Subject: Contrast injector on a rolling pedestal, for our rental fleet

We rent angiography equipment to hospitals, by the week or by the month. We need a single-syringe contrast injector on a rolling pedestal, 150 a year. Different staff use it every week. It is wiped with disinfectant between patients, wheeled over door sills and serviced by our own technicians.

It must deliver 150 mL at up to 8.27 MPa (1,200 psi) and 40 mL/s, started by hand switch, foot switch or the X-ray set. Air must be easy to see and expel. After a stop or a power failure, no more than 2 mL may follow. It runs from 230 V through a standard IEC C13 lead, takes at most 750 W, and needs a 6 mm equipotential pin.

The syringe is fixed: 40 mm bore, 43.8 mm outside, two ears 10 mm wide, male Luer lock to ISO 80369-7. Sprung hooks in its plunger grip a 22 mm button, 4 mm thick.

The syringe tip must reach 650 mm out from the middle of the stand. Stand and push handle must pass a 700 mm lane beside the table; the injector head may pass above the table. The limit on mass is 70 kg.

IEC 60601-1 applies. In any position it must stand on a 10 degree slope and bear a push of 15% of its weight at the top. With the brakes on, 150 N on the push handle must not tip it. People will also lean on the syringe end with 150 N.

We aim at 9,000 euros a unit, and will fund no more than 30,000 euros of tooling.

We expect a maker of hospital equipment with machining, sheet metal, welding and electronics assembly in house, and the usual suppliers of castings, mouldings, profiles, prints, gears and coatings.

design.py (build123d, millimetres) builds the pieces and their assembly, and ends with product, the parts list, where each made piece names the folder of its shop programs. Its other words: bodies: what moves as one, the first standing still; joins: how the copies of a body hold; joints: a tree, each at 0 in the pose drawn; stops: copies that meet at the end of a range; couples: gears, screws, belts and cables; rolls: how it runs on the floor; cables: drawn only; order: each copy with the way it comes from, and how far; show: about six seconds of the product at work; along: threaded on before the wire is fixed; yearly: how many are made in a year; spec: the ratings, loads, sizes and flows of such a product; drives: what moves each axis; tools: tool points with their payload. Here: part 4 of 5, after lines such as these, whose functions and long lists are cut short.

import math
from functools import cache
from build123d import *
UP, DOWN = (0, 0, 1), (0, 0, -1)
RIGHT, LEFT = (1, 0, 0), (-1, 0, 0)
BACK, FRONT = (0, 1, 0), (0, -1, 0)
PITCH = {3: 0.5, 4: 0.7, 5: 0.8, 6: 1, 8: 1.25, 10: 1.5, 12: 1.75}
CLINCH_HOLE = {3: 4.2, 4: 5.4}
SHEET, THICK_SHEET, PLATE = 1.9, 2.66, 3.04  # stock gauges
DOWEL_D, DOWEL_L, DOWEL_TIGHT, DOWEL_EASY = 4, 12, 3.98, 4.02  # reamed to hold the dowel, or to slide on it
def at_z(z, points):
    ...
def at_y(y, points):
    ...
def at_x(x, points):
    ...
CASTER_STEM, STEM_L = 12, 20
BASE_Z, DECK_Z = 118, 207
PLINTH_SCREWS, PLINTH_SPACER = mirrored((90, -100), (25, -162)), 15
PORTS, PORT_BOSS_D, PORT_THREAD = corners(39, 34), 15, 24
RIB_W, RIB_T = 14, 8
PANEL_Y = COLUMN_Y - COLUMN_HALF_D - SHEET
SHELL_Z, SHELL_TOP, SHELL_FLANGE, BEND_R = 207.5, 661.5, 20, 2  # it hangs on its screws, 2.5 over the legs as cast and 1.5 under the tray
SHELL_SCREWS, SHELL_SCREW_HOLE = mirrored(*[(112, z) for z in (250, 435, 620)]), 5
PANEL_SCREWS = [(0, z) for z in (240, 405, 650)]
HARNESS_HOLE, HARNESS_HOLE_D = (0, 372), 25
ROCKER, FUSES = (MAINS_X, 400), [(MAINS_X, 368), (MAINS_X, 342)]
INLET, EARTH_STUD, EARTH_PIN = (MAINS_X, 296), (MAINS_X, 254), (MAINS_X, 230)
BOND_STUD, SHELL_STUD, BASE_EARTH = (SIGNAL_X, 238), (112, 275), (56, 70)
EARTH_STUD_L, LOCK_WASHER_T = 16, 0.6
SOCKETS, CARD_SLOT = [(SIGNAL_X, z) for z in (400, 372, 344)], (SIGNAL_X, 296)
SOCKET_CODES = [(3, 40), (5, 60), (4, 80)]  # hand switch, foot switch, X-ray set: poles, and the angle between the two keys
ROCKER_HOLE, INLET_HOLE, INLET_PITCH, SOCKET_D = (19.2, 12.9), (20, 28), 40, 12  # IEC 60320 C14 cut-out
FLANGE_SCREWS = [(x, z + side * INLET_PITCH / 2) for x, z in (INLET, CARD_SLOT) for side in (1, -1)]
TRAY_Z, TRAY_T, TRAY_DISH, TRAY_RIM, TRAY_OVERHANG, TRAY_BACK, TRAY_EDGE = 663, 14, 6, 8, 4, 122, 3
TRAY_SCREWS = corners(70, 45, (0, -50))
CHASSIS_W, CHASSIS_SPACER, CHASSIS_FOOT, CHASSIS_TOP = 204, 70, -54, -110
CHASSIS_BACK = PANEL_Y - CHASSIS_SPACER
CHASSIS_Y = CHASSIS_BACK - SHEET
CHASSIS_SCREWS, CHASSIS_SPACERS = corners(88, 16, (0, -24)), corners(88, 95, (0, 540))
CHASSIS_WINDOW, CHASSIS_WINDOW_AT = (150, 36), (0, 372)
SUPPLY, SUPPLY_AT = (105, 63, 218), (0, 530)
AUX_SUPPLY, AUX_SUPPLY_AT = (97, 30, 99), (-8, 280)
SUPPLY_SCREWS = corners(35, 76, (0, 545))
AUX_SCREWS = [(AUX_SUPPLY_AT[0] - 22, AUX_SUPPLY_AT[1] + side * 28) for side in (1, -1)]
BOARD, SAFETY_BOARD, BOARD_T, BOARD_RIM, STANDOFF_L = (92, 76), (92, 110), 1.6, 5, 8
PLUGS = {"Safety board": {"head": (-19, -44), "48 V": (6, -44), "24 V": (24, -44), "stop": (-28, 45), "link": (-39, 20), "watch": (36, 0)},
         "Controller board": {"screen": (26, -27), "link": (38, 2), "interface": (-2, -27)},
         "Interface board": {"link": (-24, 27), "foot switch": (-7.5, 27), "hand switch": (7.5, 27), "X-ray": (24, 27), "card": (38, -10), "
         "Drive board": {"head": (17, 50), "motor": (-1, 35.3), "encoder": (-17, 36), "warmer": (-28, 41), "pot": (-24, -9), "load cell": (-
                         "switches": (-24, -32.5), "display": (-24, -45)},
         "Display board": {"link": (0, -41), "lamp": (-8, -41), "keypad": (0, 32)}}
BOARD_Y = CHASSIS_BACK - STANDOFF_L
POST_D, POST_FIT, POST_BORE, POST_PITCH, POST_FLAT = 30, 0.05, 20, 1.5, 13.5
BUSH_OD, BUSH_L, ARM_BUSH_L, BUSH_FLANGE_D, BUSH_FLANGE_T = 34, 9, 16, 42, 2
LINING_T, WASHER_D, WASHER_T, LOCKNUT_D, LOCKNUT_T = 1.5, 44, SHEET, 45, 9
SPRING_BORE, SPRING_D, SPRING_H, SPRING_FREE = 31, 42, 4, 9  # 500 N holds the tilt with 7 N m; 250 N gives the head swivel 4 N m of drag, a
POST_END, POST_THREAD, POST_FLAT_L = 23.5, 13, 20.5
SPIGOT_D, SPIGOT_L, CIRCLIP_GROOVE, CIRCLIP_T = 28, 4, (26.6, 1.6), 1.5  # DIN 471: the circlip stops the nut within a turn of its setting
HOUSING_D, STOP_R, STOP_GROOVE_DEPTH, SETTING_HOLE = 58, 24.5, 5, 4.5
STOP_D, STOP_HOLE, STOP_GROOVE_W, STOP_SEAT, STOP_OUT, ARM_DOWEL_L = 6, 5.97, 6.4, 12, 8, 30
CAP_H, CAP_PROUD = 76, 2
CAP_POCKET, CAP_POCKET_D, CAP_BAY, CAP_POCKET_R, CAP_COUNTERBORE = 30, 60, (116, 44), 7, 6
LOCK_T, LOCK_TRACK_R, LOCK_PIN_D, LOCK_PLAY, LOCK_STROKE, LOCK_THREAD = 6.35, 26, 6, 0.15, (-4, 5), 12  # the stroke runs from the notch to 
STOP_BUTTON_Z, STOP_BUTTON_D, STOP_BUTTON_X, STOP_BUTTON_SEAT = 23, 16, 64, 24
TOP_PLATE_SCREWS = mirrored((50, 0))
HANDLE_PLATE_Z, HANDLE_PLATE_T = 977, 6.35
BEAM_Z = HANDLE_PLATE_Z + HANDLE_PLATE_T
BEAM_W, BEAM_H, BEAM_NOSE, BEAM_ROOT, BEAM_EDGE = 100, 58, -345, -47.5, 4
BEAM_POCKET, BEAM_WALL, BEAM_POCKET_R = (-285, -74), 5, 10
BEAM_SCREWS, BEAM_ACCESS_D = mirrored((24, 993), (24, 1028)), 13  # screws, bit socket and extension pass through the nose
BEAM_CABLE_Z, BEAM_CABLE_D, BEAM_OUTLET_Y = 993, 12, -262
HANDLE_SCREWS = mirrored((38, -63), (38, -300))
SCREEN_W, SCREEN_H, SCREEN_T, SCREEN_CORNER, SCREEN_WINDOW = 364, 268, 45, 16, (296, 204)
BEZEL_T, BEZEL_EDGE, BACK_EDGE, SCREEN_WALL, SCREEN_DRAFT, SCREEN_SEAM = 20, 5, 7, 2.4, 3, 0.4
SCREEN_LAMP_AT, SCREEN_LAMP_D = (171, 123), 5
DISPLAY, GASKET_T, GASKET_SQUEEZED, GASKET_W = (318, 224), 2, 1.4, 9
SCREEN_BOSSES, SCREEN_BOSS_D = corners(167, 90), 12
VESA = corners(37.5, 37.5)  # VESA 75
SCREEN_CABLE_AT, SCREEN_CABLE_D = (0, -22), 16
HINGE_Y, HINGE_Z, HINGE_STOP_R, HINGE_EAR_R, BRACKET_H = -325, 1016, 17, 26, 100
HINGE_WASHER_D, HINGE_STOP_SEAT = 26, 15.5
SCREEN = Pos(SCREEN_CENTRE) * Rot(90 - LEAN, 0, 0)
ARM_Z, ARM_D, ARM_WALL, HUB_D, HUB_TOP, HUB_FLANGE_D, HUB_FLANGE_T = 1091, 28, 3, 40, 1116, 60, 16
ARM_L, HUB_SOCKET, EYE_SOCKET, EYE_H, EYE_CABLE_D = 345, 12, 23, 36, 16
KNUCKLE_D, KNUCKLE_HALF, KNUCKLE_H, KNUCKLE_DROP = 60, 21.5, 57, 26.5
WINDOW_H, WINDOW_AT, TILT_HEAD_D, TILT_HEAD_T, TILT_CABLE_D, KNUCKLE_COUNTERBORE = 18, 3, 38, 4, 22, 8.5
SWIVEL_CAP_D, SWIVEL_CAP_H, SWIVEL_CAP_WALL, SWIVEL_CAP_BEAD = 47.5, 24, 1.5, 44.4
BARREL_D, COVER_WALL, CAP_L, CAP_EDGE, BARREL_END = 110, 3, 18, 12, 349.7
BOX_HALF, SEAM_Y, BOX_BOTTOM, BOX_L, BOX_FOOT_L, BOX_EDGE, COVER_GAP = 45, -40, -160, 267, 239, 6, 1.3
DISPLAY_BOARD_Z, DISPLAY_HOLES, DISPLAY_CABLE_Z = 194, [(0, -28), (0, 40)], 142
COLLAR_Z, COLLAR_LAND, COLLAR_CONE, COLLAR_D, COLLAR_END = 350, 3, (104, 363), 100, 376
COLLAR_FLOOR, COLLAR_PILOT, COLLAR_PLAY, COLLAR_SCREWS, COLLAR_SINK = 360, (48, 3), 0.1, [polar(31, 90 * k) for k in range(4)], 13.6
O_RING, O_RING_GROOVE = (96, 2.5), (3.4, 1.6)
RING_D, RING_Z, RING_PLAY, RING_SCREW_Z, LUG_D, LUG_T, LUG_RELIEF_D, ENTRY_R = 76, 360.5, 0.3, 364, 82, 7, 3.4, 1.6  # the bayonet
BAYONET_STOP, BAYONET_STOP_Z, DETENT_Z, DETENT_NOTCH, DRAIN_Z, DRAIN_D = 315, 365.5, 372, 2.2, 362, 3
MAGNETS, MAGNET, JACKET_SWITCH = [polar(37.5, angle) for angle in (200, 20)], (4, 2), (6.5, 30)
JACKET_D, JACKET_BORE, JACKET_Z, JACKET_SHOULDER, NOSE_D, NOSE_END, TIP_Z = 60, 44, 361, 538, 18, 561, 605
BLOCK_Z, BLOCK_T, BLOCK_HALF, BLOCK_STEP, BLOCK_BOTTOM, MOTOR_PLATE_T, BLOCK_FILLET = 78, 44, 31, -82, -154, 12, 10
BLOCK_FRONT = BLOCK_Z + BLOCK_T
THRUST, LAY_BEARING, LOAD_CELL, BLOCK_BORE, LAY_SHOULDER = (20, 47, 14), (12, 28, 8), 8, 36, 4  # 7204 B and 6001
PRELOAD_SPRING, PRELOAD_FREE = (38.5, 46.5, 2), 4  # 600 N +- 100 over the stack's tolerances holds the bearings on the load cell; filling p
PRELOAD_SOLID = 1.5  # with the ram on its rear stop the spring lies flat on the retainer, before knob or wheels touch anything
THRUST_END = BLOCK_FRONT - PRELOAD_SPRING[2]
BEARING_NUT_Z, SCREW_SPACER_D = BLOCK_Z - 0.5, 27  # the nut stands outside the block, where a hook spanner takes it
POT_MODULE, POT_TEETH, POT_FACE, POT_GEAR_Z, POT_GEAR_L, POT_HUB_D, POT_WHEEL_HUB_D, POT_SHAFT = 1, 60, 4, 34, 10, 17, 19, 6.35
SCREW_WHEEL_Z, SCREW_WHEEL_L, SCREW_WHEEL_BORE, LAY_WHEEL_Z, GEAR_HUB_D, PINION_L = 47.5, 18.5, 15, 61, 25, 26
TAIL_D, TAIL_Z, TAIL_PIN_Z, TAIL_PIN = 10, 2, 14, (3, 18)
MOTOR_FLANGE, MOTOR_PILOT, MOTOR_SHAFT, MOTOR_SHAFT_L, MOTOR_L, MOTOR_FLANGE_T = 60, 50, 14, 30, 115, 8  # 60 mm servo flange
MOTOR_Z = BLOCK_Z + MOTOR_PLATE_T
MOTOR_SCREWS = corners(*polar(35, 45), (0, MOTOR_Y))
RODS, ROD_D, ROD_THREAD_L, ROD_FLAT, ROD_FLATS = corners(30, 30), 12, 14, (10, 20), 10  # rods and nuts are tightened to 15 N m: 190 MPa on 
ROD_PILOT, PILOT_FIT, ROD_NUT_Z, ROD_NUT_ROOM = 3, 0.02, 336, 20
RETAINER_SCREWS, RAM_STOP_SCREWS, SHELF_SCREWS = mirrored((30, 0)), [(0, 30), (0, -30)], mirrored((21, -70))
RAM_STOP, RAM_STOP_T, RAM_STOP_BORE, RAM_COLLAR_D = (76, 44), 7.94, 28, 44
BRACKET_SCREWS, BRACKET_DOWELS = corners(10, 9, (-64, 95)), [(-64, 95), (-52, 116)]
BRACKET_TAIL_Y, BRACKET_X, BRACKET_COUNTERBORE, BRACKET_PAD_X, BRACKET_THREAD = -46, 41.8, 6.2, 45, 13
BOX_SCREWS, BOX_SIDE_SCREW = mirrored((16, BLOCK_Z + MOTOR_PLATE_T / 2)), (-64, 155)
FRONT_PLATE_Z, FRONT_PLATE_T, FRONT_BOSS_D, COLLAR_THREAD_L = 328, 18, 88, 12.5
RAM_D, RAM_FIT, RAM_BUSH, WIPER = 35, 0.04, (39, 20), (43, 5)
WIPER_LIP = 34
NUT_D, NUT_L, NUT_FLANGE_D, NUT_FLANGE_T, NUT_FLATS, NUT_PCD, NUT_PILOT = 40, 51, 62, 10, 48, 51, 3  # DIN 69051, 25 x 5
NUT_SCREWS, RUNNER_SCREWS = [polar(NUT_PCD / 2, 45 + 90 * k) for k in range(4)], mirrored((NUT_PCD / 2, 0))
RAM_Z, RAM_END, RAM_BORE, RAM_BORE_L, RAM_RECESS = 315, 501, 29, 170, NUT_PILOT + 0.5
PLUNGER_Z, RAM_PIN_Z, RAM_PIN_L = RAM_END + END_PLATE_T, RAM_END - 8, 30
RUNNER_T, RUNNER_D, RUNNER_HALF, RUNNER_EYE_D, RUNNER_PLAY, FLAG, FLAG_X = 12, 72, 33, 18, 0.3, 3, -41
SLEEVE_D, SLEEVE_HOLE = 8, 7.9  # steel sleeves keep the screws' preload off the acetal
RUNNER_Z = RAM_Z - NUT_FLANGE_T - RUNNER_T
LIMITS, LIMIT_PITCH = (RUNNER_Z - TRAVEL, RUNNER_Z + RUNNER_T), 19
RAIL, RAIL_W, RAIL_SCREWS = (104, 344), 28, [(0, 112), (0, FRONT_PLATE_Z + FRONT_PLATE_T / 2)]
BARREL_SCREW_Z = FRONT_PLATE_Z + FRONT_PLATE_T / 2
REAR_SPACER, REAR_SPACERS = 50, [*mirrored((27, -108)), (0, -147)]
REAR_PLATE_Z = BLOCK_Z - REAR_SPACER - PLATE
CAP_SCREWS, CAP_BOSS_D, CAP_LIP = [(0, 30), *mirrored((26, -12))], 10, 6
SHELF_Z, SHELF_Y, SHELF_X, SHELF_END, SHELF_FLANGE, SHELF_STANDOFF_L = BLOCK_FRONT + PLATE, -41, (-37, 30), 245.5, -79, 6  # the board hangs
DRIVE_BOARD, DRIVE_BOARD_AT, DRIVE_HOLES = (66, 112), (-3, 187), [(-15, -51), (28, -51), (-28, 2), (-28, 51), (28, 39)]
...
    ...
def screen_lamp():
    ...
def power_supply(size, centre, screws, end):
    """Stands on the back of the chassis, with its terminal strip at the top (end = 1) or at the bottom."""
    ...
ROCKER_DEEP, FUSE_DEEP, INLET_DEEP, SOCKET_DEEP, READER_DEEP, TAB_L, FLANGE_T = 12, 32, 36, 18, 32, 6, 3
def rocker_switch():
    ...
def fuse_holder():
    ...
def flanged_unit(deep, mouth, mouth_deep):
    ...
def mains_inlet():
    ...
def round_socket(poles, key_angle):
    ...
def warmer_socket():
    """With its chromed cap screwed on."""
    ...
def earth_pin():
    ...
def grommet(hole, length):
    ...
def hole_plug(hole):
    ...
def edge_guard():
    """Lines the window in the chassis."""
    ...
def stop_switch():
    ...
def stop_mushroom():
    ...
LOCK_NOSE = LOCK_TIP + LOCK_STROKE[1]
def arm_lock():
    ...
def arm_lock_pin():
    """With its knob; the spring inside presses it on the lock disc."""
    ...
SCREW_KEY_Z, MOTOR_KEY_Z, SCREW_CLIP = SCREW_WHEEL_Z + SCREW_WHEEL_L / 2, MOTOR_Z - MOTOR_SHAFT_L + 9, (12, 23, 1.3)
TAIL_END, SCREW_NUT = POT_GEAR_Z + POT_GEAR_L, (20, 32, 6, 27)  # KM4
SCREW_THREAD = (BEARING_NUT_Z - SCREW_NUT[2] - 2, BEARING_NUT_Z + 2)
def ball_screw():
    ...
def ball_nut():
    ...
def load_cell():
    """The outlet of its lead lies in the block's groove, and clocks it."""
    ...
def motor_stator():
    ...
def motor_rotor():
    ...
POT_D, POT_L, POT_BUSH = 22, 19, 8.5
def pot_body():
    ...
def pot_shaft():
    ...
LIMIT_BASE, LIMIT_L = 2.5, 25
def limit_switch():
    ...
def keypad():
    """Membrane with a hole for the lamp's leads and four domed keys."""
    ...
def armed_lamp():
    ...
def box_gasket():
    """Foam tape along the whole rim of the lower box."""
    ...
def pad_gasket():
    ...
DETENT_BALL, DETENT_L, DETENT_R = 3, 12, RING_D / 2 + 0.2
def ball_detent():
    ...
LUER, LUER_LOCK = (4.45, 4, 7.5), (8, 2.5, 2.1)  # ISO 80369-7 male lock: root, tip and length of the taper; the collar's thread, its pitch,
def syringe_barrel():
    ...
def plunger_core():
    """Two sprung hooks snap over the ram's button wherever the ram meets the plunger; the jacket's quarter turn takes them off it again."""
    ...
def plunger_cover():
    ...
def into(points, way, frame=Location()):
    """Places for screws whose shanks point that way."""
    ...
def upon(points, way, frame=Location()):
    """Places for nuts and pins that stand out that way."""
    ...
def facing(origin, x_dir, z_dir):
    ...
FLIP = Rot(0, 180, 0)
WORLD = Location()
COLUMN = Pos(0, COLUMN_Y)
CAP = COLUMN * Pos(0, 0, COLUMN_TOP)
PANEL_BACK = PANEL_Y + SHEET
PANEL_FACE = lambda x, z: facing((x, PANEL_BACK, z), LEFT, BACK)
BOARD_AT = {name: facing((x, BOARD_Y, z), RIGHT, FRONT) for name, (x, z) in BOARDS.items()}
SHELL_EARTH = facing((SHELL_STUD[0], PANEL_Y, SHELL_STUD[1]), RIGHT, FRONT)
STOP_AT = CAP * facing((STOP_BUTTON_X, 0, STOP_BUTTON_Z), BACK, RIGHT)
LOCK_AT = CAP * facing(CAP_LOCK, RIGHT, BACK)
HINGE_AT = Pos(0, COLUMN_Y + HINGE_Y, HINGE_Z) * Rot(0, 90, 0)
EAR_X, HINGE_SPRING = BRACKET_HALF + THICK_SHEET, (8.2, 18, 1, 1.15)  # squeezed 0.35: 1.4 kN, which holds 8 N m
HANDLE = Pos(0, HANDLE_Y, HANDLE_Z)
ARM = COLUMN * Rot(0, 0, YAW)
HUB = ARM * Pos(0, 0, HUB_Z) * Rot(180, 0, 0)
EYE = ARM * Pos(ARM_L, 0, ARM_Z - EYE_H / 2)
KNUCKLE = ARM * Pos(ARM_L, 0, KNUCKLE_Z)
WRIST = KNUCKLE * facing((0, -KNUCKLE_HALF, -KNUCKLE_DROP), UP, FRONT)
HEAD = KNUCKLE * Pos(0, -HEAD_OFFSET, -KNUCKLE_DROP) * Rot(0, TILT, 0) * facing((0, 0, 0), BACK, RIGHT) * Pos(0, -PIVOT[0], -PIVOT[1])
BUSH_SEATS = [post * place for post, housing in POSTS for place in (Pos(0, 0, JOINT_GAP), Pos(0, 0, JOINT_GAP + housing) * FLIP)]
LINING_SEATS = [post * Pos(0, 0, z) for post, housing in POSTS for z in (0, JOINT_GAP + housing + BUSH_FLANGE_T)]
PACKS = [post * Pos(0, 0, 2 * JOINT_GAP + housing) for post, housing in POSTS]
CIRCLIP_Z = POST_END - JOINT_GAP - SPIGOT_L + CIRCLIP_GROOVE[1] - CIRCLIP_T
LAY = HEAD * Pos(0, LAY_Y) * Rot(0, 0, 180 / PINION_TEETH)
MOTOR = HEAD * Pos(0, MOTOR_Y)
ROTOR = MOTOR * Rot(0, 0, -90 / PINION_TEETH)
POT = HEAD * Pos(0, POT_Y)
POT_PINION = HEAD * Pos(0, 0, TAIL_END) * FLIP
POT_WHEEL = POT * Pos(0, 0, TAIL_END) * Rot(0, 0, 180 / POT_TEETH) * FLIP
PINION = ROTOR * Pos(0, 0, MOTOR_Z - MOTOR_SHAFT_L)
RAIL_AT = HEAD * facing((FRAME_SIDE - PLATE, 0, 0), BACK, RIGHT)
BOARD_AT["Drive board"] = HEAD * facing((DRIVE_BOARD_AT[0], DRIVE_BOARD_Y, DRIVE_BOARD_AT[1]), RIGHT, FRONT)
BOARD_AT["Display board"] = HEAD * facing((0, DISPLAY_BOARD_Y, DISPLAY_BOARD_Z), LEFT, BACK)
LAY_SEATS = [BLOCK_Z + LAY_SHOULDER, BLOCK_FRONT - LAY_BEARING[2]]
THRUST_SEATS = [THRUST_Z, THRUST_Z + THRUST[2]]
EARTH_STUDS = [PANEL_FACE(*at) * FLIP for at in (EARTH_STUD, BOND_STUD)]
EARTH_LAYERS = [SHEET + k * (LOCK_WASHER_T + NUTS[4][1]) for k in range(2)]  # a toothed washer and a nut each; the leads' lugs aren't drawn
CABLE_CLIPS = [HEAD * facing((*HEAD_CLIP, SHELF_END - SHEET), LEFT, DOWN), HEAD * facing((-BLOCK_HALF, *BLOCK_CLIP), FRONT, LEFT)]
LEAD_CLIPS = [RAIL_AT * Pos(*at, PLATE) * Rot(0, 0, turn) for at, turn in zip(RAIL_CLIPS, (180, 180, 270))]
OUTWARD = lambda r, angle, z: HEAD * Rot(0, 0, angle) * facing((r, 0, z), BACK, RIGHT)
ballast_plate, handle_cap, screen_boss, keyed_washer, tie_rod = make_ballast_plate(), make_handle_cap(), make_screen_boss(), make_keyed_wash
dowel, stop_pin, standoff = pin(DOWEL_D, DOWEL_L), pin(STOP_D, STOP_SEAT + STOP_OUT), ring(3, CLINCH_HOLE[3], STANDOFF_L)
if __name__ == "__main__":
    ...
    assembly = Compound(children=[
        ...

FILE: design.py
        *[place * button_screw(5, 10) for place in into(at_y(PANEL_Y, PANEL_SCREWS), BACK)],  # Panel screw
        facing((HARNESS_HOLE[0], PANEL_Y, HARNESS_HOLE[1]), RIGHT, FRONT) * grommet(HARNESS_HOLE_D, RIB_T + SHEET + 1),  # Grommet-1
        PANEL_FACE(*ROCKER) * rocker_switch(),  # Mains switch-1
        *[PANEL_FACE(*at) * Rot(0, 0, turn) * fuse_holder() for at, turn in zip(FUSES, (180, 0))],  # Fuse holder
        PANEL_FACE(*SOCKETS[0]) * round_socket(*SOCKET_CODES[0]),  # Hand switch socket-1
        PANEL_FACE(*SOCKETS[1]) * round_socket(*SOCKET_CODES[1]),  # Foot switch socket-1
        PANEL_FACE(*SOCKETS[2]) * round_socket(*SOCKET_CODES[2]),  # Signal socket-1
        *[place * nut(12) for place in upon(at_y(PANEL_Y, FUSES + SOCKETS), FRONT)],  # Panel nut
        PANEL_FACE(*INLET) * mains_inlet(),  # Mains inlet-1
        PANEL_FACE(*CARD_SLOT) * flanged_unit(READER_DEEP, (2.3, 24.3), 30),  # Card reader-1
        *[place * clinch_nut(3) for place in upon(at_y(PANEL_Y, FLANGE_SCREWS), FRONT)],  # Flange nut
        *[place * button_screw(3, 8) for place in into(at_y(PANEL_BACK + FLANGE_T, FLANGE_SCREWS), FRONT)],  # Flange screw
        *[stud * pin(4, EARTH_STUD_L) for stud in EARTH_STUDS],  # Earth stud
        *[stud * Pos(0, 0, z) * lock_washer(4) for z in EARTH_LAYERS for stud in EARTH_STUDS],  # Earth stud washer
        *[stud * Pos(0, 0, z + LOCK_WASHER_T) * nut(4) for z in EARTH_LAYERS for stud in EARTH_STUDS],  # Earth stud nut
        PANEL_FACE(*EARTH_PIN) * earth_pin(),  # Equipotential pin-1
        PANEL_FACE(*EARTH_PIN) * Pos(0, 0, -SHEET) * FLIP * nut(6),  # Equipotential pin nut-1
        Pos(*BASE_EARTH, DECK_Z) * lock_washer(5),  # Base earth washer-1
        Pos(*BASE_EARTH, DECK_Z + LOCK_WASHER_T) * button_screw(5, 10),  # Base earth screw-1

        make_chassis(),  # Chassis-1
        facing((CHASSIS_WINDOW_AT[0], CHASSIS_Y, CHASSIS_WINDOW_AT[1]), RIGHT, FRONT) * edge_guard(),  # Edge guard-1
        *[place * button_screw(5, 10) for place in into(at_z(DECK_Z + SHEET, CHASSIS_SCREWS), DOWN)],  # Chassis screw
        *[place * clinch_nut(4) for place in upon(at_y(CHASSIS_Y, CHASSIS_SPACERS), FRONT)],  # Chassis nut
        *[place * hex_spacer(CHASSIS_SPACER) for place in upon(at_y(CHASSIS_BACK, CHASSIS_SPACERS), BACK)],  # Chassis spacer
        *[place * button_screw(4, 8) for place in into(at_y(PANEL_BACK, CHASSIS_SPACERS), FRONT)],  # Spacer screw
        power_supply(SUPPLY, SUPPLY_AT, SUPPLY_SCREWS, -1),  # Motor supply-1
        power_supply(AUX_SUPPLY, AUX_SUPPLY_AT, AUX_SCREWS, 1),  # Logic supply-1
        *[place * button_screw(4, 6) for place in into(at_y(CHASSIS_Y, SUPPLY_SCREWS + AUX_SCREWS), BACK)],  # Supply screw
        *[place * standoff for place in upon(at_y(CHASSIS_BACK, BOARD_STANDOFFS), FRONT)],  # Chassis standoff
        BOARD_AT["Safety board"] * make_safety_board(),  # Safety board-1
        BOARD_AT["Controller board"] * make_controller_board(),  # Controller board-1
        BOARD_AT["Interface board"] * make_interface_board(),  # Interface board-1
        *[place * button_screw(3, 6) for place in into(at_y(BOARD_Y - BOARD_T, BOARD_STANDOFFS), BACK)],  # Board screw
        Pos(0, 0, TRAY_Z) * make_tray(),  # Tray-1
        *[place * insert(4) for place in into(at_z(TRAY_Z, TRAY_SCREWS), UP)],  # Tray insert
        *[place * button_screw(4, 6) for place in into(at_z(TRAY_Z - SHEET, TRAY_SCREWS), UP)],  # Tray screw
        Pos(0, 0, SHELL_Z) * make_cabinet_shell(),  # Cabinet shell-1
        *[place * clinch_nut(4) for place in upon(at_y(PANEL_Y - SHEET, SHELL_SCREWS), FRONT)],  # Shell nut
        SHELL_EARTH * pin(4, 10),  # Shell stud-1
        SHELL_EARTH * Pos(0, 0, SHEET) * lock_washer(4),  # Shell stud washer-1
        SHELL_EARTH * Pos(0, 0, SHEET + LOCK_WASHER_T) * nut(4),  # Shell stud nut-1
        *[place * button_screw(4, 8) for place in into(at_y(PANEL_BACK, SHELL_SCREWS), FRONT)],  # Shell screw

        CAP * make_column_cap(),  # Column cap-1
        *[place * cap_screw(8, 90) for place in into(at_z(CAP_H - CAP_COUNTERBORE, PORTS), DOWN, CAP)],  # Cap bolt
        CAP * Pos(0, 0, CAP_H) * make_top_plate(),  # Top plate-1
        *[place * countersunk_screw(3, 8) for place in into(at_z(CAP_H + PLATE - 0.04, TOP_PLATE_SCREWS), DOWN, CAP)],  # Top plate screw
        STOP_AT * stop_switch(),  # Stop switch-1
        STOP_AT * stop_mushroom(),  # Stop button-1
        STOP_AT * Pos(0, 0, CAP_BAY[0] / 2 - STOP_BUTTON_X) * FLIP * nut(16),  # Stop switch nut-1
        LOCK_AT * arm_lock(),  # Arm lock-1
        LOCK_AT * arm_lock_pin(),  # Arm lock pin-1
        COLUMN * Pos(0, 0, BEAM_Z) * make_beam(),  # Beam-1
        *[place * cap_screw(6, 30) for place in into(at_y(BEAM_POCKET[1], BEAM_SCREWS), BACK, COLUMN)],  # Beam screw
        *[place * hole_plug(BEAM_ACCESS_D) for place in upon(at_y(BEAM_NOSE, BEAM_SCREWS), FRONT, COLUMN)],  # Beam plug
        COLUMN * Pos(0, 0, HANDLE_PLATE_Z) * make_handle_plate(),  # Handle plate-1
        *[place * button_screw(8, 20) for place in into(at_z(HANDLE_PLATE_Z, HANDLE_SCREWS), UP, COLUMN)],  # Handle screw
        HANDLE * make_handle(),  # Handle-1
        *[HANDLE * end.location * handle_cap for end in HANDLE_ENDS],  # Handle cap

        SCREEN * Pos(0, 0, -BEZEL_T) * make_screen_bezel(),  # Screen bezel-1
        SCREEN * Pos(0, 0, -BEZEL_T) * make_lamp_lens(),  # Lamp lens-1
        SCREEN * Pos(SCREEN_LAMP_AT) * screen_lamp(),  # Screen lamp-1
        SCREEN * Pos(0, 0, -BEZEL_T - SCREEN_SEAM) * FLIP * make_screen_back(),  # Screen back-1
        SCREEN * Pos(0, 0, -SCREEN_WALL - GASKET_T) * make_screen_gasket(),  # Screen gasket-1
        SCREEN * touch_display(),  # Touch display-1
        *[place * screen_boss for place in upon(at_z(DISPLAY_BACK, SCREEN_BOSSES), UP, SCREEN)],  # Screen boss
        *[place * insert(3) for place in into(at_z(DISPLAY_BACK, SCREEN_BOSSES), UP, SCREEN)],  # Screen insert
        *[place * button_screw(3, 8) for place in into(at_z(-SCREEN_T, SCREEN_BOSSES), UP, SCREEN)],  # Screen screw
        SCREEN * make_screen_bracket(),  # Screen bracket-1
        *[place * button_screw(4, 12) for place in into(at_z(-SCREEN_T - THICK_SHEET, VESA), UP, SCREEN)],  # VESA screw
        *[place * grommet(SCREEN_CABLE_D, BEAM_WALL) for place in (COLUMN * Pos(0, BEAM_OUTLET_Y, BEAM_Z + BEAM_H), SCREEN * Pos(*SCREEN_CABLE_AT, -SCREEN_T - THICK_SHEET) * FLIP)],  # Screen grommet
        *[HINGE_AT * side * Pos(0, 0, BEAM_W / 2) * ring(8.2, HINGE_WASHER_D, LINING_T) for side in (WORLD, FLIP)],  # Hinge lining
        HINGE_AT * FLIP * Pos(0, 0, EAR_X) * cap_screw(8, 120),  # Hinge bolt-1
        HINGE_AT * Pos(0, 0, EAR_X) * disc_spring(*HINGE_SPRING),  # Hinge spring-1
        HINGE_AT * Pos(0, 0, EAR_X + HINGE_SPRING[3]) * nut(8, 9.2),  # Hinge nut-1
        HINGE_AT * Pos(0, HINGE_STOP_R, BEAM_W / 2 - HINGE_STOP_SEAT) * stop_pin,  # Hinge dowel-1

        HUB * make_arm_hub(),  # Arm hub-1
        HUB * make_lock_disc(),  # Lock disc-1
        ARM * Pos(0, 0, ARM_Z) * Rot(0, 90, 0) * make_arm_collar(),  # Arm collar-1
        ARM * Pos(HUB_SOCKET, 0, ARM_Z) * Rot(0, 90, 0) * make_arm_tube(),  # Arm tube-1
        EYE * make_arm_eye(),  # Arm eye-1
        KNUCKLE * make_knuckle(),  # Knuckle-1
        WRIST * make_tilt_post(),  # Tilt post-1
        KNUCKLE * Pos(0, 0, KNUCKLE_COUNTERBORE - KNUCKLE_H) * FLIP * cap_screw(5, 12),  # Tilt post screw-1
        *[seat * flanged_bush(ARM_BUSH_L) for seat in BUSH_SEATS[:2]],  # Arm bush
        *[seat * flanged_bush(BUSH_L) for seat in BUSH_SEATS[2:]],  # Bush
        *[seat * ring(POST_D + 0.1, BUSH_FLANGE_D, LINING_T) for seat in LINING_SEATS[:2]],  # Arm washer
        *[seat * ring(POST_D + 0.1, BUSH_FLANGE_D, LINING_T) for seat in LINING_SEATS[2:]],  # Friction lining
        *[pack * keyed_washer for pack in PACKS],  # Keyed washer
        *[pack * Pos(0, 0, WASHER_T) * wave_spring(SPRING_BORE, SPRING_D, SPRING_H, 1.9) for pack in PACKS[:2]],  # Swivel spring
        PACKS[2] * Pos(0, 0, WASHER_T) * wave_spring(SPRING_BORE, SPRING_D, SPRING_H, 2.3),  # Tilt spring-1
        *[pack * Pos(0, 0, WASHER_T + SPRING_H) * slotted_nut(JOURNAL, LOCKNUT_D, LOCKNUT_T, SPRING_D) for pack in PACKS],  # Locknut
        *[pack * Pos(0, 0, CIRCLIP_Z) * circlip() for pack in PACKS],  # Post circlip
        HUB * Pos(*HUB_DOWEL, -HUB_FLANGE_T) * pin(STOP_D, ARM_DOWEL_L),  # Arm dowel-1
        KNUCKLE * Pos(STOP_R, 0, -STOP_SEAT) * stop_pin,  # Swivel dowel-1
        WRIST * Pos(-STOP_R, 0, -STOP_SEAT) * stop_pin,  # Tilt dowel-1
        KNUCKLE * Pos(0, 0, KNUCKLE_POST + SWIVEL_CAP_WALL - SWIVEL_CAP_H) * make_swivel_cap(),  # Swivel cap-1

        HEAD * make_tilt_bracket(),  # Tilt bracket-1
        *[place * cap_screw(6, 16) for place in into(at_x(BRACKET_X - BRACKET_COUNTERBORE, BRACKET_SCREWS), LEFT, HEAD)],  # Bracket screw
        *[place * dowel for place in upon(at_x(BLOCK_HALF - DOWEL_L / 2, BRACKET_DOWELS), RIGHT, HEAD)],  # Bracket dowel
        HEAD * make_bearing_block(),  # Bearing block-1
        HEAD * load_cell(),  # Load cell-1
        *[HEAD * Pos(0, 0, z) * outer_ring(30.1, 38, *THRUST[1:]) for z in THRUST_SEATS],  # Thrust bearing outer ring
        *[HEAD * Pos(0, 0, z) * ring(THRUST[0], 30, THRUST[2]) for z in THRUST_SEATS],  # Thrust bearing inner ring
        *[LAY * Pos(0, 0, z) * outer_ring(17.2, 23, *LAY_BEARING[1:]) for z in LAY_SEATS],  # Layshaft bearing outer ring
        *[LAY * Pos(0, 0, z) * ring(LAY_BEARING[0], 17.1, LAY_BEARING[2]) for z in LAY_SEATS],  # Layshaft bearing inner ring
        LAY * Pos(0, 0, LAY_SEATS[0] + LAY_BEARING[2]) * make_bearing_spacer(),  # Bearing spacer-1
        HEAD * Pos(0, 0, THRUST_END) * wave_spring(*PRELOAD_SPRING, PRELOAD_SOLID),  # Bearing spring-1
        HEAD * Pos(0, 0, BLOCK_FRONT) * make_bearing_retainer(),  # Bearing retainer-1
        *[place * cap_screw(4, 12) for place in into(at_z(SHELF_Z, RETAINER_SCREWS), DOWN, HEAD)],  # Retainer screw
        HEAD * Pos(0, 0, SHELF_Z) * make_ram_stop(),  # Ram stop-1
        *[place * cap_screw(4, 20) for place in into(at_z(SHELF_Z + RAM_STOP_T, RAM_STOP_SCREWS), DOWN, HEAD)],  # Ram stop screw
        LAY * make_layshaft(),  # Layshaft-1
        LAY * parallel_key(LAY_BEARING[0], LAY_KEY_Z),  # Layshaft key-1
        LAY * Pos(0, 0, LAY_WHEEL_Z) * make_lay_wheel(),  # Lay wheel-1
        LAY * Pos(0, 0, BLOCK_FRONT) * e_clip(LAY_CLIP[0], 18.5, LAY_CLIP[1]),  # Layshaft clip-1
        HEAD * ball_screw(),  # Ball screw-1
        HEAD * make_screw_spacer(),  # Screw spacer-1
        HEAD * Pos(0, 0, BEARING_NUT_Z) * FLIP * slotted_nut(*SCREW_NUT),  # Bearing nut-1
        HEAD * parallel_key(SCREW_WHEEL_BORE, SCREW_KEY_Z),  # Screw key-1
        HEAD * Pos(0, 0, SCREW_WHEEL_Z) * make_screw_wheel(),  # Screw wheel-1
        HEAD * Pos(0, 0, SCREW_WHEEL_Z - SCREW_CLIP[2]) * e_clip(*SCREW_CLIP),  # Screw clip-1
        MOTOR * motor_stator(),  # Motor stator-1
        ROTOR * motor_rotor(),  # Motor rotor-1
        ROTOR * parallel_key(MOTOR_SHAFT, MOTOR_KEY_Z),  # Motor key-1
        PINION * make_motor_pinion(),  # Motor pinion-1
        PINION * facing((0, MOTOR_SHAFT / 2 + 6, PINION_SET_Z), RIGHT, BACK) * set_screw(4, 6),  # Pinion set screw-1
        *[place * cap_screw(5, 20) for place in into(at_z(MOTOR_Z + MOTOR_FLANGE_T, MOTOR_SCREWS), DOWN, HEAD)],  # Motor screw
        HEAD * ball_nut(),  # Ball nut-1
        HEAD * make_ram(),  # Ram-1
        *[place * cap_screw(6, 20) for place in into(at_z(RAM_Z - NUT_FLANGE_T, NUT_SCREWS), UP, HEAD)],  # Ball nut screw
        HEAD * Pos(0, 0, RUNNER_Z) * make_runner(),  # Runner-1
        *[place * cap_screw(6, 30) for place in into(at_z(RUNNER_Z, RUNNER_SCREWS), UP, HEAD)],  # Runner screw
        *[HEAD * Pos(x, y, RUNNER_Z) * ring(6.2, SLEEVE_D, RUNNER_T) for x, y in RUNNER_SCREWS],  # Runner sleeve
        HEAD * Pos(0, 0, RAM_END) * make_ram_end_plate(),  # Ram end plate-1
        HEAD * facing((0, -RAM_PIN_L / 2, RAM_PIN_Z), RIGHT, BACK) * pin(DOWEL_D, RAM_PIN_L),  # Ram pin-1
        *[HEAD * Pos(x, y, BLOCK_FRONT - ROD_PILOT) * tie_rod for x, y in RODS],  # Tie rod
        HEAD * make_front_plate(),  # Front plate-1
        *[HEAD * Pos(x, y, ROD_NUT_Z) * Rot(0, 0, 15 * x * y / abs(x * y)) * nut(8) for x, y in RODS],  # Tie rod nut
        HEAD * Pos(0, 0, FRONT_PLATE_Z) * ring(RAM_D + 0.02, *RAM_BUSH),  # Ram bush-1
        HEAD * Pos(*MAGNETS[0], FRONT_PLATE_Z) * pin(*JACKET_SWITCH),  # Jacket switch-1
        POT_PINION * make_pot_pinion(),  # Sensor pinion-1
        POT_PINION * facing((0, TAIL_D / 2 + 4, POT_SET_Z), RIGHT, BACK) * set_screw(3, 4),  # Sensor pinion screw-1
        POT_WHEEL * make_pot_wheel(),  # Sensor wheel-1
        POT_WHEEL * facing((POT_SHAFT / 2 + 6, 0, POT_SET_Z), BACK, RIGHT) * set_screw(3, 6),  # Sensor wheel screw-1
        POT * pot_body(),  # Potentiometer-1
        POT * pot_shaft(),  # Potentiometer shaft-1
        POT * Pos(0, 0, REAR_PLATE_Z + PLATE) * nut(10),  # Potentiometer nut-1
        HEAD * Pos(0, 0, REAR_PLATE_Z) * make_rear_plate(),  # Rear plate-1
        *[place * hex_spacer(REAR_SPACER) for place in upon(at_z(BLOCK_Z, REAR_SPACERS), DOWN, HEAD)],  # Rear plate spacer
        *[place * button_screw(4, 8) for place in into(at_z(REAR_PLATE_Z, REAR_SPACERS), UP, HEAD)],  # Rear plate screw
        RAIL_AT * make_sensor_rail(),  # Sensor rail-1
        *[place * button_screw(3, 8) for place in into(at_z(0, RAIL_SCREWS), UP, RAIL_AT)],  # Rail screw
        *[RAIL_AT * Pos(0, z, PLATE) * limit_switch() for z in LIMITS],  # Limit switch
        *[place * button_screw(3, 6) for place in into(at_z(PLATE + LIMIT_BASE, LIMIT_SCREWS), DOWN, RAIL_AT)],  # Limit switch screw

        *[place * cable_clip(LEAD_CLIP_D) for place in LEAD_CLIPS],  # Lead clip
        *[place * cable_clip(CABLE_CLIP_D) for place in CABLE_CLIPS],  # Cable clip
        *[place * Pos(0, 0, CLIP_TAB) * button_screw(3, 6) for place in LEAD_CLIPS + CABLE_CLIPS[1:]],  # Clip screw
        CABLE_CLIPS[0] * Pos(0, 0, -SHEET) * FLIP * button_screw(3, 8),  # Head cable screw-1
        CABLE_CLIPS[0] * Pos(0, 0, CLIP_TAB) * nut(3),  # Head cable nut-1
        HEAD * make_board_shelf(),  # Board shelf-1
        *[place * cap_screw(4, 12) for place in into(at_z(SHELF_Z + SHEET, SHELF_SCREWS), DOWN, HEAD)],  # Shelf screw
        *[place * ring(3, CLINCH_HOLE[3], SHELF_STANDOFF_L) for place in upon(at_y(SHELF_Y, SHELF_STANDOFFS), FRONT, HEAD)],  # Shelf standoff
        BOARD_AT["Drive board"] * make_drive_board(),  # Drive board-1
        *[place * button_screw(3, 6) for place in into(at_z(BOARD_T, DRIVE_HOLES), DOWN, BOARD_AT["Drive board"])],  # Drive board screw

        HEAD * make_barrel_cover(),  # Barrel cover-1
        HEAD * facing((0, 1.5 - BARREL_D / 2, BARREL_SCREW_Z), RIGHT, FRONT) * button_screw(3, 8),  # Barrel screw-1
        BOARD_AT["Display board"] * make_display_board(),  # Display board-1
        *[place * tapping_screw() for place in into(at_z(BOARD_T, DISPLAY_HOLES), DOWN, BOARD_AT["Display board"])],  # Display board screw
        HEAD * keypad(),  # Keypad-1
        HEAD * armed_lamp(),  # Armed lamp-1
        HEAD * make_rear_cap(),  # Rear cap-1
        *[place * cap_screw(3, 8) for place in into(at_z(REAR_PLATE_Z - 4.5, CAP_SCREWS), UP, HEAD)],  # Rear cap screw
        HEAD * make_lower_box(),  # Lower box-1
        HEAD * box_gasket(),  # Box gasket-1
        HEAD * pad_gasket(),  # Pad gasket-1
        *[place * button_screw(4, 10) for place in into(at_y(BOX_BOTTOM + 2, BOX_SCREWS), BACK, HEAD) + into(at_x(BOX_HALF, [BOX_SIDE_SCREW]), LEFT, HEAD)],  # Box screw
        HEAD * WARMER.location * warmer_socket(),  # Warmer socket-1
        HEAD * WARMER.location * Pos(0, 0, -COVER_WALL) * FLIP * nut(12),  # Warmer socket nut-1
        HEAD * facing((-TAIL_PIN[1] / 2, 0, TAIL_PIN_Z), BACK, RIGHT) * pin(*TAIL_PIN),  # Knob pin-1
        HEAD * make_hand_knob(),  # Hand knob-1
        HEAD * Pos(0, 0, KNOB_FLOOR) * FLIP * cap_screw(4, 12),  # Knob screw-1
        HEAD * make_front_collar(),  # Front collar-1
        HEAD * Pos(0, 0, (BARREL_END + COLLAR_Z + O_RING_GROOVE[1]) / 2) * o_ring(*O_RING),  # Collar O-ring-1
        HEAD * Pos(0, 0, COLLAR_FLOOR - WIPER[1]) * ring(WIPER_LIP, *WIPER),  # Ram wiper-1
        *[place * countersunk_screw(6, 20) for place in into(at_z(COLLAR_FLOOR - 0.08, COLLAR_SCREWS), DOWN, HEAD)],  # Collar screw
        OUTWARD(DETENT_R, BAYONET_STOP, BAYONET_STOP_Z) * dowel,  # Bayonet stop-1
        OUTWARD(DETENT_R, 0, DETENT_Z) * ball_detent(),  # Bayonet detent-1
        HEAD * make_jacket_ring(),  # Jacket ring-1
        *[OUTWARD(RING_SCREW_R + RING_SCREW_L, turn, RING_SCREW_Z) * set_screw(3, RING_SCREW_L) for turn in (0, 180)],  # Jacket set screw
        *[HEAD * Pos(x, y, RING_Z + 0.1) * pin(*MAGNET) for x, y in MAGNETS],  # Jacket magnet
        HEAD * make_pressure_jacket(),  # Pressure jacket-1
        HEAD * syringe_barrel(),  # Syringe barrel-1
        HEAD * plunger_core(),  # Plunger core-1
        HEAD * plunger_cover(),  # Plunger cover-1
        HEAD * make_nose_retainer(),  # Nose retainer-1
    ])


# ---------------------------------------------------------------- the product
def spot(frame, point=(0, 0, 0)):
    return [round(v, 4) for v in (frame * Pos(Vector(point))).position]


def heading(frame, way):
    return [round(v, 7) for v in (frame * Pos(Vector(way))).position - frame.position]


def each(name, last, first=1):
    return [f"{name}-{k}" for k in range(first, last + 1)]


def ones(*names):
    return [f"{name}-1" for name in names]


def thread(male, d, pitch, start, end):
    as_point = lambda p: list(p) if isinstance(p, tuple) else [0, 0, p]
    return {"male": male, "d": d, "pitch": pitch, "from": as_point(start), "to": as_point(end)}


def made(name, material, finish, **more):
    return {name: {"folder": name.lower().replace(" ", "_"), "material": material, "finish": finish, **more}}


def bought(what, finish, material, grams, **more):
    return {"bought": what, "finish": finish, "material": material, "grams": grams, **more}


def standard(what, *names):
    return {name: {"bought": what} for name in names}


LIGHT, COLUMN_GREY, BASE_GREY, HEAD_GREY = "#cfcdd3 paint", "#b9b5be paint", "#98969c paint", "#b5b3bb paint"
AL, HARD_AL, STAINLESS, GEAR_STEEL, SHEET_STEEL, SHEET_AL = "aluminium 6061-T6", "aluminium 7075-T6", "stainless steel 304", "steel C45", "galvanised steel DX51D", "aluminium 5052-H32"
CASTER = "twin-wheel swivel caster 100 mm with brake, 80 kg, M12 stem"
SERVO = "brushless servo motor 48 V 460 W, 1.27 N m at 12.5 A rms, 3500 rpm, 60 mm flange, with encoder"
BALL_SCREW = "ball screw 25 x 5 with flanged nut, ends machined"
THRUST_BEARING = "angular contact ball bearing 7204 B"
POTENTIOMETER = "ten-turn potentiometer 5 kOhm"
STOP = "emergency stop switch 16 mm, two normally closed contacts, 60 V 1 A"
SYRINGE = "angiographic syringe 150 mL, 1200 psi, male Luer lock"  # it comes with its plunger drawn back
INDEX_PLUNGER = "spring-loaded index plunger M12 with knob, pin 6 x 9, without rest position"
POST_SPRING = lambda rate, grams: bought(f"crest-to-crest wave spring {SPRING_D} x {SPRING_BORE}, free height {SPRING_FREE}, {rate} N/mm", "stainless steel", "stainless spring steel 301", grams)
POST_THREADS = lambda end: [thread(True, JOURNAL, POST_PITCH, end - SPIGOT_L, end - SPIGOT_L - POST_THREAD)]
PANEL_THREAD = [thread(True, SOCKET_D, 1, 0, -11)]
SUPPLY_THREADS = lambda screws: [thread(False, 4, PITCH[4], (x, CHASSIS_BACK, z), (x, CHASSIS_BACK + 6, z)) for x, z in screws]
SPACER = lambda length: bought(f"hexagon spacer M4 x {length}, male and female", "zinc steel", "steel", round(0.32 * length),
                               threads=[thread(True, 4, PITCH[4], 0, -SPACER_STUD), thread(False, 4, PITCH[4], length, length - 10)])

PIECES = {
    **made("Base", "aluminium A356", BASE_GREY),
    **made("Ballast plate", "mild steel S235", "dark grey paint"),
    **made("Plinth", "ABS V0", "#77767b plastic"),
    **made("Column", "aluminium 6063-T6", COLUMN_GREY),
    **made("Rear panel", SHEET_AL, LIGHT),
    **made("Chassis", SHEET_AL, "aluminium"),
    **made("Cabinet shell", SHEET_AL, LIGHT),
    **made("Tray", "ABS", "#bdbbc3 plastic"),
    **made("Column cap", AL, COLUMN_GREY),
    **made("Top plate", STAINLESS, "polished stainless steel"),
    **made("Beam", AL, COLUMN_GREY),
    **made("Handle plate", STAINLESS, "stainless steel"),
    **made("Handle", STAINLESS, "stainless steel"),
    **made("Handle cap", STAINLESS, "stainless steel"),
    **made("Screen bezel", "ABS V0", "#cfcdd3 plastic"),
    **made("Lamp lens", "resin", "#a9a8ae plastic"),  # translucent
    **made("Screen back", "ABS V0", "#bdbbc3 plastic"),
    **made("Screen boss", "ABS", "#cfcdd3 plastic"),
    **made("Screen gasket", "foam", "black rubber"),
    **made("Screen bracket", "steel DC01", COLUMN_GREY),
    **made("Arm hub", STAINLESS, "polished stainless steel", threads=POST_THREADS(HUB_POST)),
    **made("Lock disc", STAINLESS, "stainless steel"),
    **made("Arm collar", STAINLESS, "polished stainless steel"),
    **made("Arm tube", STAINLESS, "polished stainless steel"),
    **made("Arm eye", STAINLESS, "polished stainless steel"),
    **made("Knuckle", HARD_AL, "aluminium", threads=POST_THREADS(KNUCKLE_POST)),
    **made("Tilt post", STAINLESS, "stainless steel", threads=POST_THREADS(TILT_POST)),
    **made("Keyed washer", STAINLESS, "stainless steel"),
    **made("Swivel cap", "acetal (POM)", "#b5b3bb plastic"),
    **made("Tilt bracket", HARD_AL, "aluminium"),
    **made("Bearing block", HARD_AL, "aluminium", threads=[thread(False, 8, PITCH[8], (x, y, BLOCK_FRONT - ROD_PILOT), (x, y, BLOCK_FRONT - ROD_TAPPED)) for x, y in RODS]),
    **made("Bearing retainer", SHEET_STEEL, "zinc steel"),
    **made("Ram stop", AL, "aluminium"),
    **made("Bearing spacer", AL, "aluminium"),
    **made("Screw spacer", GEAR_STEEL, "blackened steel"),
    **made("Tie rod", GEAR_STEEL, "blackened steel", threads=[thread(True, 8, PITCH[8], -2.65, -ROD_THREAD_L), thread(True, 8, PITCH[8], ROD_L + ROD_STUD, ROD_L + ROD_STUD - 10)]),
    **made("Front plate", HARD_AL, "aluminium"),
    **made("Rear plate", SHEET_STEEL, "zinc steel"),
    **made("Sensor rail", SHEET_STEEL, "zinc steel"),
    **made("Board shelf", SHEET_AL, "aluminium"),
    **made("Screw wheel", GEAR_STEEL, "steel"),
    **made("Lay wheel", GEAR_STEEL, "steel"),
    **made("Layshaft", GEAR_STEEL, "steel"),
    **made("Motor pinion", GEAR_STEEL, "steel"),
    **made("Sensor pinion", "brass C360", "brass"),
    **made("Sensor wheel", "acetal (POM)", "white plastic"),
    **made("Ram", STAINLESS, "stainless steel"),
    **made("Ram end plate", STAINLESS, "stainless steel"),
    **made("Runner", "acetal (POM)", "black plastic"),  # black, so that its flag stops the limit switches' infrared
    **made("Barrel cover", "resin", HEAD_GREY),  # the three covers are of a tough grade, flame-retardant to UL 94 V-0, under a two-part paint that bears disinfectants
    **made("Rear cap", "resin", HEAD_GREY),
    **made("Lower box", "resin", HEAD_GREY),
    **made("Hand knob", AL, "#1b2150 anodised aluminium"),
    **made("Front collar", AL, "polished aluminium"),
    **made("Jacket ring", HARD_AL, "aluminium"),
    **made("Pressure jacket", "PC", "clear"),
    **made("Nose retainer", "PC", "#5a5a5e clear"),
    **{k: v for name in PLUGS for k, v in made(name, "FR4", "green").items()},

    "Caster stem": bought(CASTER, "zinc steel", "steel", 90, threads=[thread(True, CASTER_STEM, PITCH[CASTER_STEM], BASE_Z, BASE_Z + STEM_L)]),
    "Caster fork": bought(CASTER, "#d6d5da plastic", "PA6", 230),
    "Caster pedal": bought(CASTER, "#303032 plastic", "PA6", 30),
    "Caster wheels": bought(CASTER, "#e2e1e6 plastic", "PA6", 170),
    "Caster tyre": bought(CASTER, "#262628 rubber", "polyurethane", 45),
    "Plinth spacer": SPACER(PLINTH_SPACER), "Chassis spacer": SPACER(CHASSIS_SPACER), "Rear plate spacer": SPACER(REAR_SPACER),
    "Grommet": bought("cable grommet 25 x 20", "black rubber", "rubber", 3),
    "Screen grommet": bought("cable grommet 16 x 11", "black rubber", "rubber", 1),
    "Beam plug": bought("ribbed press-in hole plug 13 mm", "#b9b5be plastic", "LDPE", 1),
    **{name: bought(f"toothed lock washer M{d}, DIN 6798", "zinc steel", "spring steel", d * d / 100) for name, d in (("Earth stud washer", 4), ("Shell stud washer", 4), ("Base earth washer", 5))},
    "Edge guard": bought("edge guard strip for 2 mm sheet", "black rubber", "rubber", 4),
    "Mains switch": bought("two-pole snap-in rocker switch 250 V 10 A", "#1f8a3c plastic", "PA6", 6),
    "Fuse holder": bought("panel fuse holder 5 x 20 with fuse T 4 A 250 V", "black plastic", "PA6", 9, threads=PANEL_THREAD),
    **{name: bought(f"push-pull panel socket M12, {poles} poles, keys at {angle} degrees", "chrome", "brass", 12, threads=PANEL_THREAD)
       for name, (poles, angle) in zip(("Hand switch socket", "Foot switch socket", "Signal socket"), SOCKET_CODES)},
    "Mains inlet": bought("IEC 60320 C14 inlet with medical mains filter 250 V 6 A", "black plastic", "PA6", 45),
    "Card reader": bought("panel SD card reader 3.3 V", "black plastic", "ABS", 18),
    "Equipotential pin": bought("equipotential pin 6 mm, DIN 42801", "chrome", "brass", 12, threads=[thread(True, 6, PITCH[6], 0, -12)]),
    "Motor supply": bought("enclosed medical power supply 230 V to 48 V 600 W", "aluminium", "aluminium", 1500, threads=SUPPLY_THREADS(SUPPLY_SCREWS)),
    "Logic supply": bought("enclosed medical power supply 230 V to 24 V 75 W", "aluminium", "aluminium", 280, threads=SUPPLY_THREADS(AUX_SCREWS)),
    "Stop switch": bought(STOP, "#8d8b90 plastic", "PA6", 16, threads=[thread(True, STOP_BUTTON_D, 1, 0, -17)]),
    "Stop button": bought(STOP, "#d0141c plastic", "PA6", 5),
    "Arm lock": bought(INDEX_PLUNGER, "stainless steel", "stainless steel", 20, threads=[thread(True, LOCK_THREAD, PITCH[LOCK_THREAD], 0, LOCK_NOSE)]),
    "Arm lock pin": bought(INDEX_PLUNGER, "black plastic", "hardened steel", 15),
    "Touch display": bought("open-frame 14 inch touch panel computer 24 V 25 W with alarm speaker, VESA 75", "#2b2b2c plastic", "glass", 2400,
                            threads=[thread(False, 4, PITCH[4], (x, y, DISPLAY_BACK), (x, y, DISPLAY_BACK + 9)) for x, y in VESA]),
    "Screen lamp": bought("LED lamp 5 mm, 24 V 0.2 W with series resistor and leads", "white plastic", "PC", 1),
    "Hinge lining": bought("friction washer 8.2 x 26 x 1.5", "#4a4038 plastic", "friction lining", 1),
    "Hinge spring": bought("disc spring 18 x 8.2 x 1, free height 1.5", "blackened steel", "spring steel", 2),
    **{f"{name} dowel": bought(f"hardened dowel pin 6 x {length}, ISO 8734", "steel", "hardened steel", 5) for name, length in (("Arm", ARM_DOWEL_L), ("Swivel", 20), ("Tilt", 20), ("Hinge", 20))},
    "Bush": bought("flanged bronze bush 30 x 34 x 9", "bronze", "bronze", 24),  # the stock length of 16, shortened
    "Friction lining": bought("friction washer 30 x 42 x 1.5", "#4a4038 plastic", "friction lining", 2),
    "Arm bush": bought("flanged steel-backed PTFE bush 30 x 34 x 16", "steel", "steel", 30),
    "Arm washer": bought("shim ring 30 x 42 x 1.5, DIN 988", "steel", "steel", 8),
    "Swivel spring": POST_SPRING(50, 9), "Tilt spring": POST_SPRING(100, 12),  # a spring maker's special sizes
    "Bearing spring": bought(f"nested wave spring {PRELOAD_SPRING[1]} x {PRELOAD_SPRING[0]} for a 47 bore, free height {PRELOAD_FREE}, 300 N/mm", "stainless steel", "stainless spring steel 301", 6),
    "Locknut": bought("slotted locknut KMK 6, M30 x 1.5, 45 x 9, with its own locking screw", "zinc steel", "steel", 55, threads=[thread(False, JOURNAL, POST_PITCH, 0, LOCKNUT_T)]),
    "Post circlip": bought("circlip 28 x 1.5, DIN 471", "blackened steel", "spring steel", 3),
    "Load cell": bought("ring load cell 20 kN, 5 V bridge, 47 x 38 x 8", "stainless steel", "stainless steel", 40),  # a sensor maker's special size
    "Thrust bearing outer ring": bought(THRUST_BEARING, "steel", "bearing steel 100Cr6", 70),
    "Thrust bearing inner ring": bought(THRUST_BEARING, "steel", "bearing steel 100Cr6", 40),
    "Ball screw": bought(BALL_SCREW, "steel", "hardened steel", 870, threads=[thread(True, THRUST[0], 1, *SCREW_THREAD), thread(False, 4, PITCH[4], TAIL_Z, TAIL_Z + 10)]),
    "Ball nut": bought(BALL_SCREW, "steel", "hardened steel", 380),
    "Bearing nut": bought("self-locking slotted nut M20 x 1, KM4 size", "steel", "steel", 19, threads=[thread(False, THRUST[0], 1, 0, SCREW_NUT[2])]),
    "Layshaft key": bought("parallel key 4 x 4 x 14, DIN 6885", "steel", "steel", 2),
    "Screw key": bought("parallel key 5 x 5 x 14, DIN 6885", "steel", "steel", 3),
    "Motor key": bought("parallel key 5 x 5 x 14, DIN 6885", "steel", "steel", 3),
    "Motor stator": bought(SERVO, "black paint", "aluminium", 950),
    "Motor rotor": bought(SERVO, "steel", "steel", 350),
    "Ram bush": bought("bronze plain bush 35 x 39 x 20", "bronze", "bronze", 40),
    "Runner sleeve": bought("compression limiter 6.2 x 8 x 12", "zinc steel", "steel", 2),
    "Ram wiper": bought("press-in rod wiper 35 x 43 x 5", "#2a6fb0 rubber", "polyurethane rubber", 4),
    "Potentiometer": bought(POTENTIOMETER, "#1d4fb4 plastic", "PA6", 18, threads=[thread(True, 10, 0.75, REAR_PLATE_Z, REAR_PLATE_Z + POT_BUSH)]),
    "Potentiometer shaft": bought(POTENTIOMETER, "stainless steel", "stainless steel", 6),
    "Limit switch": bought("slotted optical switch 5 V with lead", "black plastic", "PC", 3),
    "Jacket switch": bought("Hall-effect switch 6.5 x 30, 5 V, with lead", "stainless steel", "stainless steel", 5),
    "Bayonet detent": bought("ball spring plunger M5 x 12, 15 to 22 N", "stainless steel", "stainless steel", 1, threads=[thread(True, 5, PITCH[5], 0, DETENT_L)]),
    "Cable clip": bought("P-clip for 7 mm cable", "white plastic", "PA6", 1),
    "Lead clip": bought("P-clip for 4.4 mm cable", "white plastic", "PA6", 0.5),
    "Box gasket": bought("self-adhesive closed-cell EPDM foam tape 3 x 2", "#2c2c2e rubber", "foam", 1),
    "Pad gasket": bought("self-adhesive closed-cell EPDM foam tape 3 x 1.5", "#2c2c2e rubber", "foam", 0.1),
    "Keypad": bought("membrane keypad with display window, self-adhesive", "#d8d7dc plastic", "PET", 10),
    "Armed lamp": bought("LED indicator lamp 3.3 V 0.1 W with series resistor, self-adhesive", "#55545a plastic", "PC", 3),
    "Warmer socket": bought("keyed panel socket M12 with cap, 24 V 1 A", "chrome", "brass", 25, threads=PANEL_THREAD),
    "Syringe barrel": bought(SYRINGE, "clear", "PC", 60, threads=[thread(False, *LUER_LOCK[:2], TIP_Z - LUER_LOCK[2], TIP_Z - LUER[2])]),
    "Plunger core": bought(SYRINGE, "white plastic", "PC", 18),
    "Plunger cover": bought(SYRINGE, "black rubber", "rubber", 14),
    **standard("BEARING 6001", "Layshaft bearing outer ring", "Layshaft bearing inner ring"),
    **standard("ISO4762 M3x8", "Rear cap screw"),
    **standard("ISO4762 M4x12", "Retainer screw", "Shelf screw", "Knob screw"),
    **standard("ISO4762 M4x20", "Ram stop screw"),
    **standard("ISO4762 M5x12", "Tilt post screw"),
    **standard("ISO4762 M5x20", "Motor screw"),
    **standard("ISO4762 M6x16", "Bracket screw"),
    **standard("ISO4762 M6x20", "Ball nut screw"),
    **standard("ISO4762 M6x30", "Beam screw", "Runner screw"),
    **standard("ISO4762 M8x30", "Column bolt"),
    **standard("ISO4762 M8x50", "Deck ballast bolt"),
    **standard("ISO4762 M8x90", "Cap bolt", "Ballast bolt"),
    **standard("ISO4762 M8x120", "Hinge bolt"),
    **standard("ISO7380 M3x6", "Board screw", "Drive board screw", "Limit switch screw", "Clip screw"),
    **standard("ISO7380 M3x8", "Flange screw", "Screen screw", "Barrel screw", "Rail screw", "Head cable screw"),
    **standard("ISO7380 M4x6", "Supply screw", "Tray screw"),
    **standard("ISO7380 M4x8", "Spacer screw", "Shell screw", "Rear plate screw"),
    **standard("ISO7380 M4x10", "Plinth screw", "Box screw"),
    **standard("ISO7380 M4x12", "VESA screw"),
    **standard("ISO7380 M5x10", "Panel screw", "Chassis screw", "Base earth screw"),
    **standard("ISO7380 M8x20", "Handle screw"),
    **standard("ISO10642 M3x8", "Top plate screw"),
    **standard("ISO10642 M6x20", "Collar screw"),
    **standard("ISO4026 M3x4", "Sensor pinion screw"),
    **standard("ISO4026 M3x6", "Sensor wheel screw"),
    **standard("ISO4026 M3x10", "Jacket set screw"),
    **standard("ISO4026 M4x6", "Pinion set screw"),
    **standard("TAPPING 2.2x6.5", "Display board screw"),
    **standard("ISO4032 M3", "Head cable nut"),
    **standard("ISO4032 M4", "Earth stud nut", "Shell stud nut"),
    **standard("ISO4032 M6", "Equipotential pin nut"),
    **standard("ISO4032 M8", "Tie rod nut"),
    **standard("ISO7040 M8", "Hinge nut"),
    **standard("ISO4035 M10x0.75", "Potentiometer nut"),
    **standard("ISO4035 M12x1", "Panel nut", "Warmer socket nut"),
    **standard("ISO4035 M16x1", "Stop switch nut"),
    **standard("ISO2338 4x12", "Column dowel", "Bracket dowel", "Bayonet stop"),
    **standard("ISO2338 4x30", "Ram pin"),
    **standard("ISO2338 3x18", "Knob pin"),
    **standard("DIN6799 9", "Layshaft clip"),
    **standard("DIN6799 12", "Screw clip"),
    **standard("CLINCH M3", "Flange nut"),
    **standard("CLINCH M4", "Chassis nut", "Shell nut"),
    **standard("STUD M4x10", "Shell stud"),
    **standard("STUD M4x16", "Earth stud"),
    **standard("STANDOFF M3x6", "Shelf standoff"),
    **standard("STANDOFF M3x8", "Chassis standoff"),
    **standard("ORING 96x2.5", "Collar O-ring"),
    **standard("MAGNET 4x2", "Jacket magnet"),
    **standard("INSERT M3x5", "Screen insert"),
    **standard("INSERT M4x6", "Tray insert"),
}


BUSHES = {1: each("Arm bush", 2), 2: each("Bush", 2), 3: each("Bush", 4, 3)}
LININGS = {1: each("Arm washer", 2), 2: each("Friction lining", 2), 3: each("Friction lining", 4, 3)}
POST_SPRINGS = {1: "Swivel spring-1", 2: "Swivel spring-2", 3: "Tilt spring-1"}


def friction_pack(k):
    """What turns with post k."""
    return [*LININGS[k], f"Keyed washer-{k}", POST_SPRINGS[k], f"Locknut-{k}", f"Post circlip-{k}"]


BODIES = {
    "stand": ones("Base"),
    **{f"caster {k}": [f"Caster fork-{k}", f"Caster pedal-{k}"] for k in range(1, 5)},
    **{f"wheel {k}": [f"Caster wheels-{k}", *each("Caster tyre", 2 * k, 2 * k - 1)] for k in range(1, 5)},
    "screen": [*ones("Screen bezel", "Lamp lens", "Screen lamp", "Screen back", "Screen gasket", "Touch display", "Screen bracket", "Hinge bolt", "Hinge spring", "Hinge nut"), "Screen grommet-2",
               *each("Screen boss", 4), *each("Screen insert", 4), *each("Screen screw", 4), *each("VESA screw", 4)],
    "lock pin": ones("Arm lock pin"),
    "arm": [*ones("Arm hub", "Lock disc", "Arm collar", "Arm tube", "Arm eye", "Arm dowel"), *friction_pack(1), *BUSHES[2]],
    "knuckle": [*ones("Knuckle", "Tilt post", "Tilt post screw", "Swivel cap", "Swivel dowel", "Tilt dowel"), *friction_pack(2), *friction_pack(3)],
    "head": [*ones("Bearing block", "Tilt bracket", "Load cell", "Bearing spacer", "Bearing spring", "Bearing retainer", "Ram stop", "Motor stator", "Front plate", "Ram bush", "Ram wiper", "Potentiometer", "Potentiometer nut",
                   "Rear plate", "Sensor rail", "Board shelf", "Drive board", "Barrel cover", "Barrel screw", "Display board", "Keypad", "Armed lamp", "Rear cap", "Lower box", "Warmer socket",
                   "Warmer socket nut", "Box gasket", "Pad gasket", "Head cable screw", "Head cable nut", "Jacket switch", "Front collar", "Collar O-ring", "Bayonet stop", "Bayonet detent",
                   "Jacket ring", "Pressure jacket", "Syringe barrel", "Nose retainer"), *BUSHES[3],
             *[copy for name in ("Bracket dowel", "Thrust bearing outer ring", "Layshaft bearing outer ring", "Rail screw", "Limit switch", "Shelf screw", "Display board screw", "Cable clip",
                                 "Retainer screw", "Ram stop screw", "Jacket set screw", "Jacket magnet") for copy in each(name, 2)],
             *[copy for name in ("Rear plate spacer", "Rear plate screw", "Rear cap screw", "Box screw", "Lead clip") for copy in each(name, 3)],
             *[copy for name in ("Bracket screw", "Motor screw", "Tie rod", "Tie rod nut", "Limit switch screw", "Clip screw", "Collar screw") for copy in each(name, 4)],
             *each("Shelf standoff", 5), *each("Drive board screw", 5)],
    "ram": [*ones("Ram", "Ball nut", "Runner", "Ram end plate", "Ram pin", "Plunger core", "Plunger cover"), *each("Ball nut screw", 4), *each("Runner screw", 2), *each("Runner sleeve", 2)],
    "screw": [*ones("Ball screw", "Screw spacer", "Bearing nut", "Screw key", "Screw wheel", "Screw clip", "Sensor pinion", "Sensor pinion screw", "Knob pin", "Hand knob", "Knob screw"),
              *each("Thrust bearing inner ring", 2)],
    "layshaft": [*ones("Layshaft", "Layshaft key", "Lay wheel", "Layshaft clip"), *each("Layshaft bearing inner ring", 2)],
    "rotor": ones("Motor rotor", "Motor key", "Motor pinion", "Pinion set screw"),
    "sensor": ones("Potentiometer shaft", "Sensor wheel", "Sensor wheel screw"),
}


def joined(copies, other, how):
    return [[copy, f"{other}-1", how] for copy in copies]
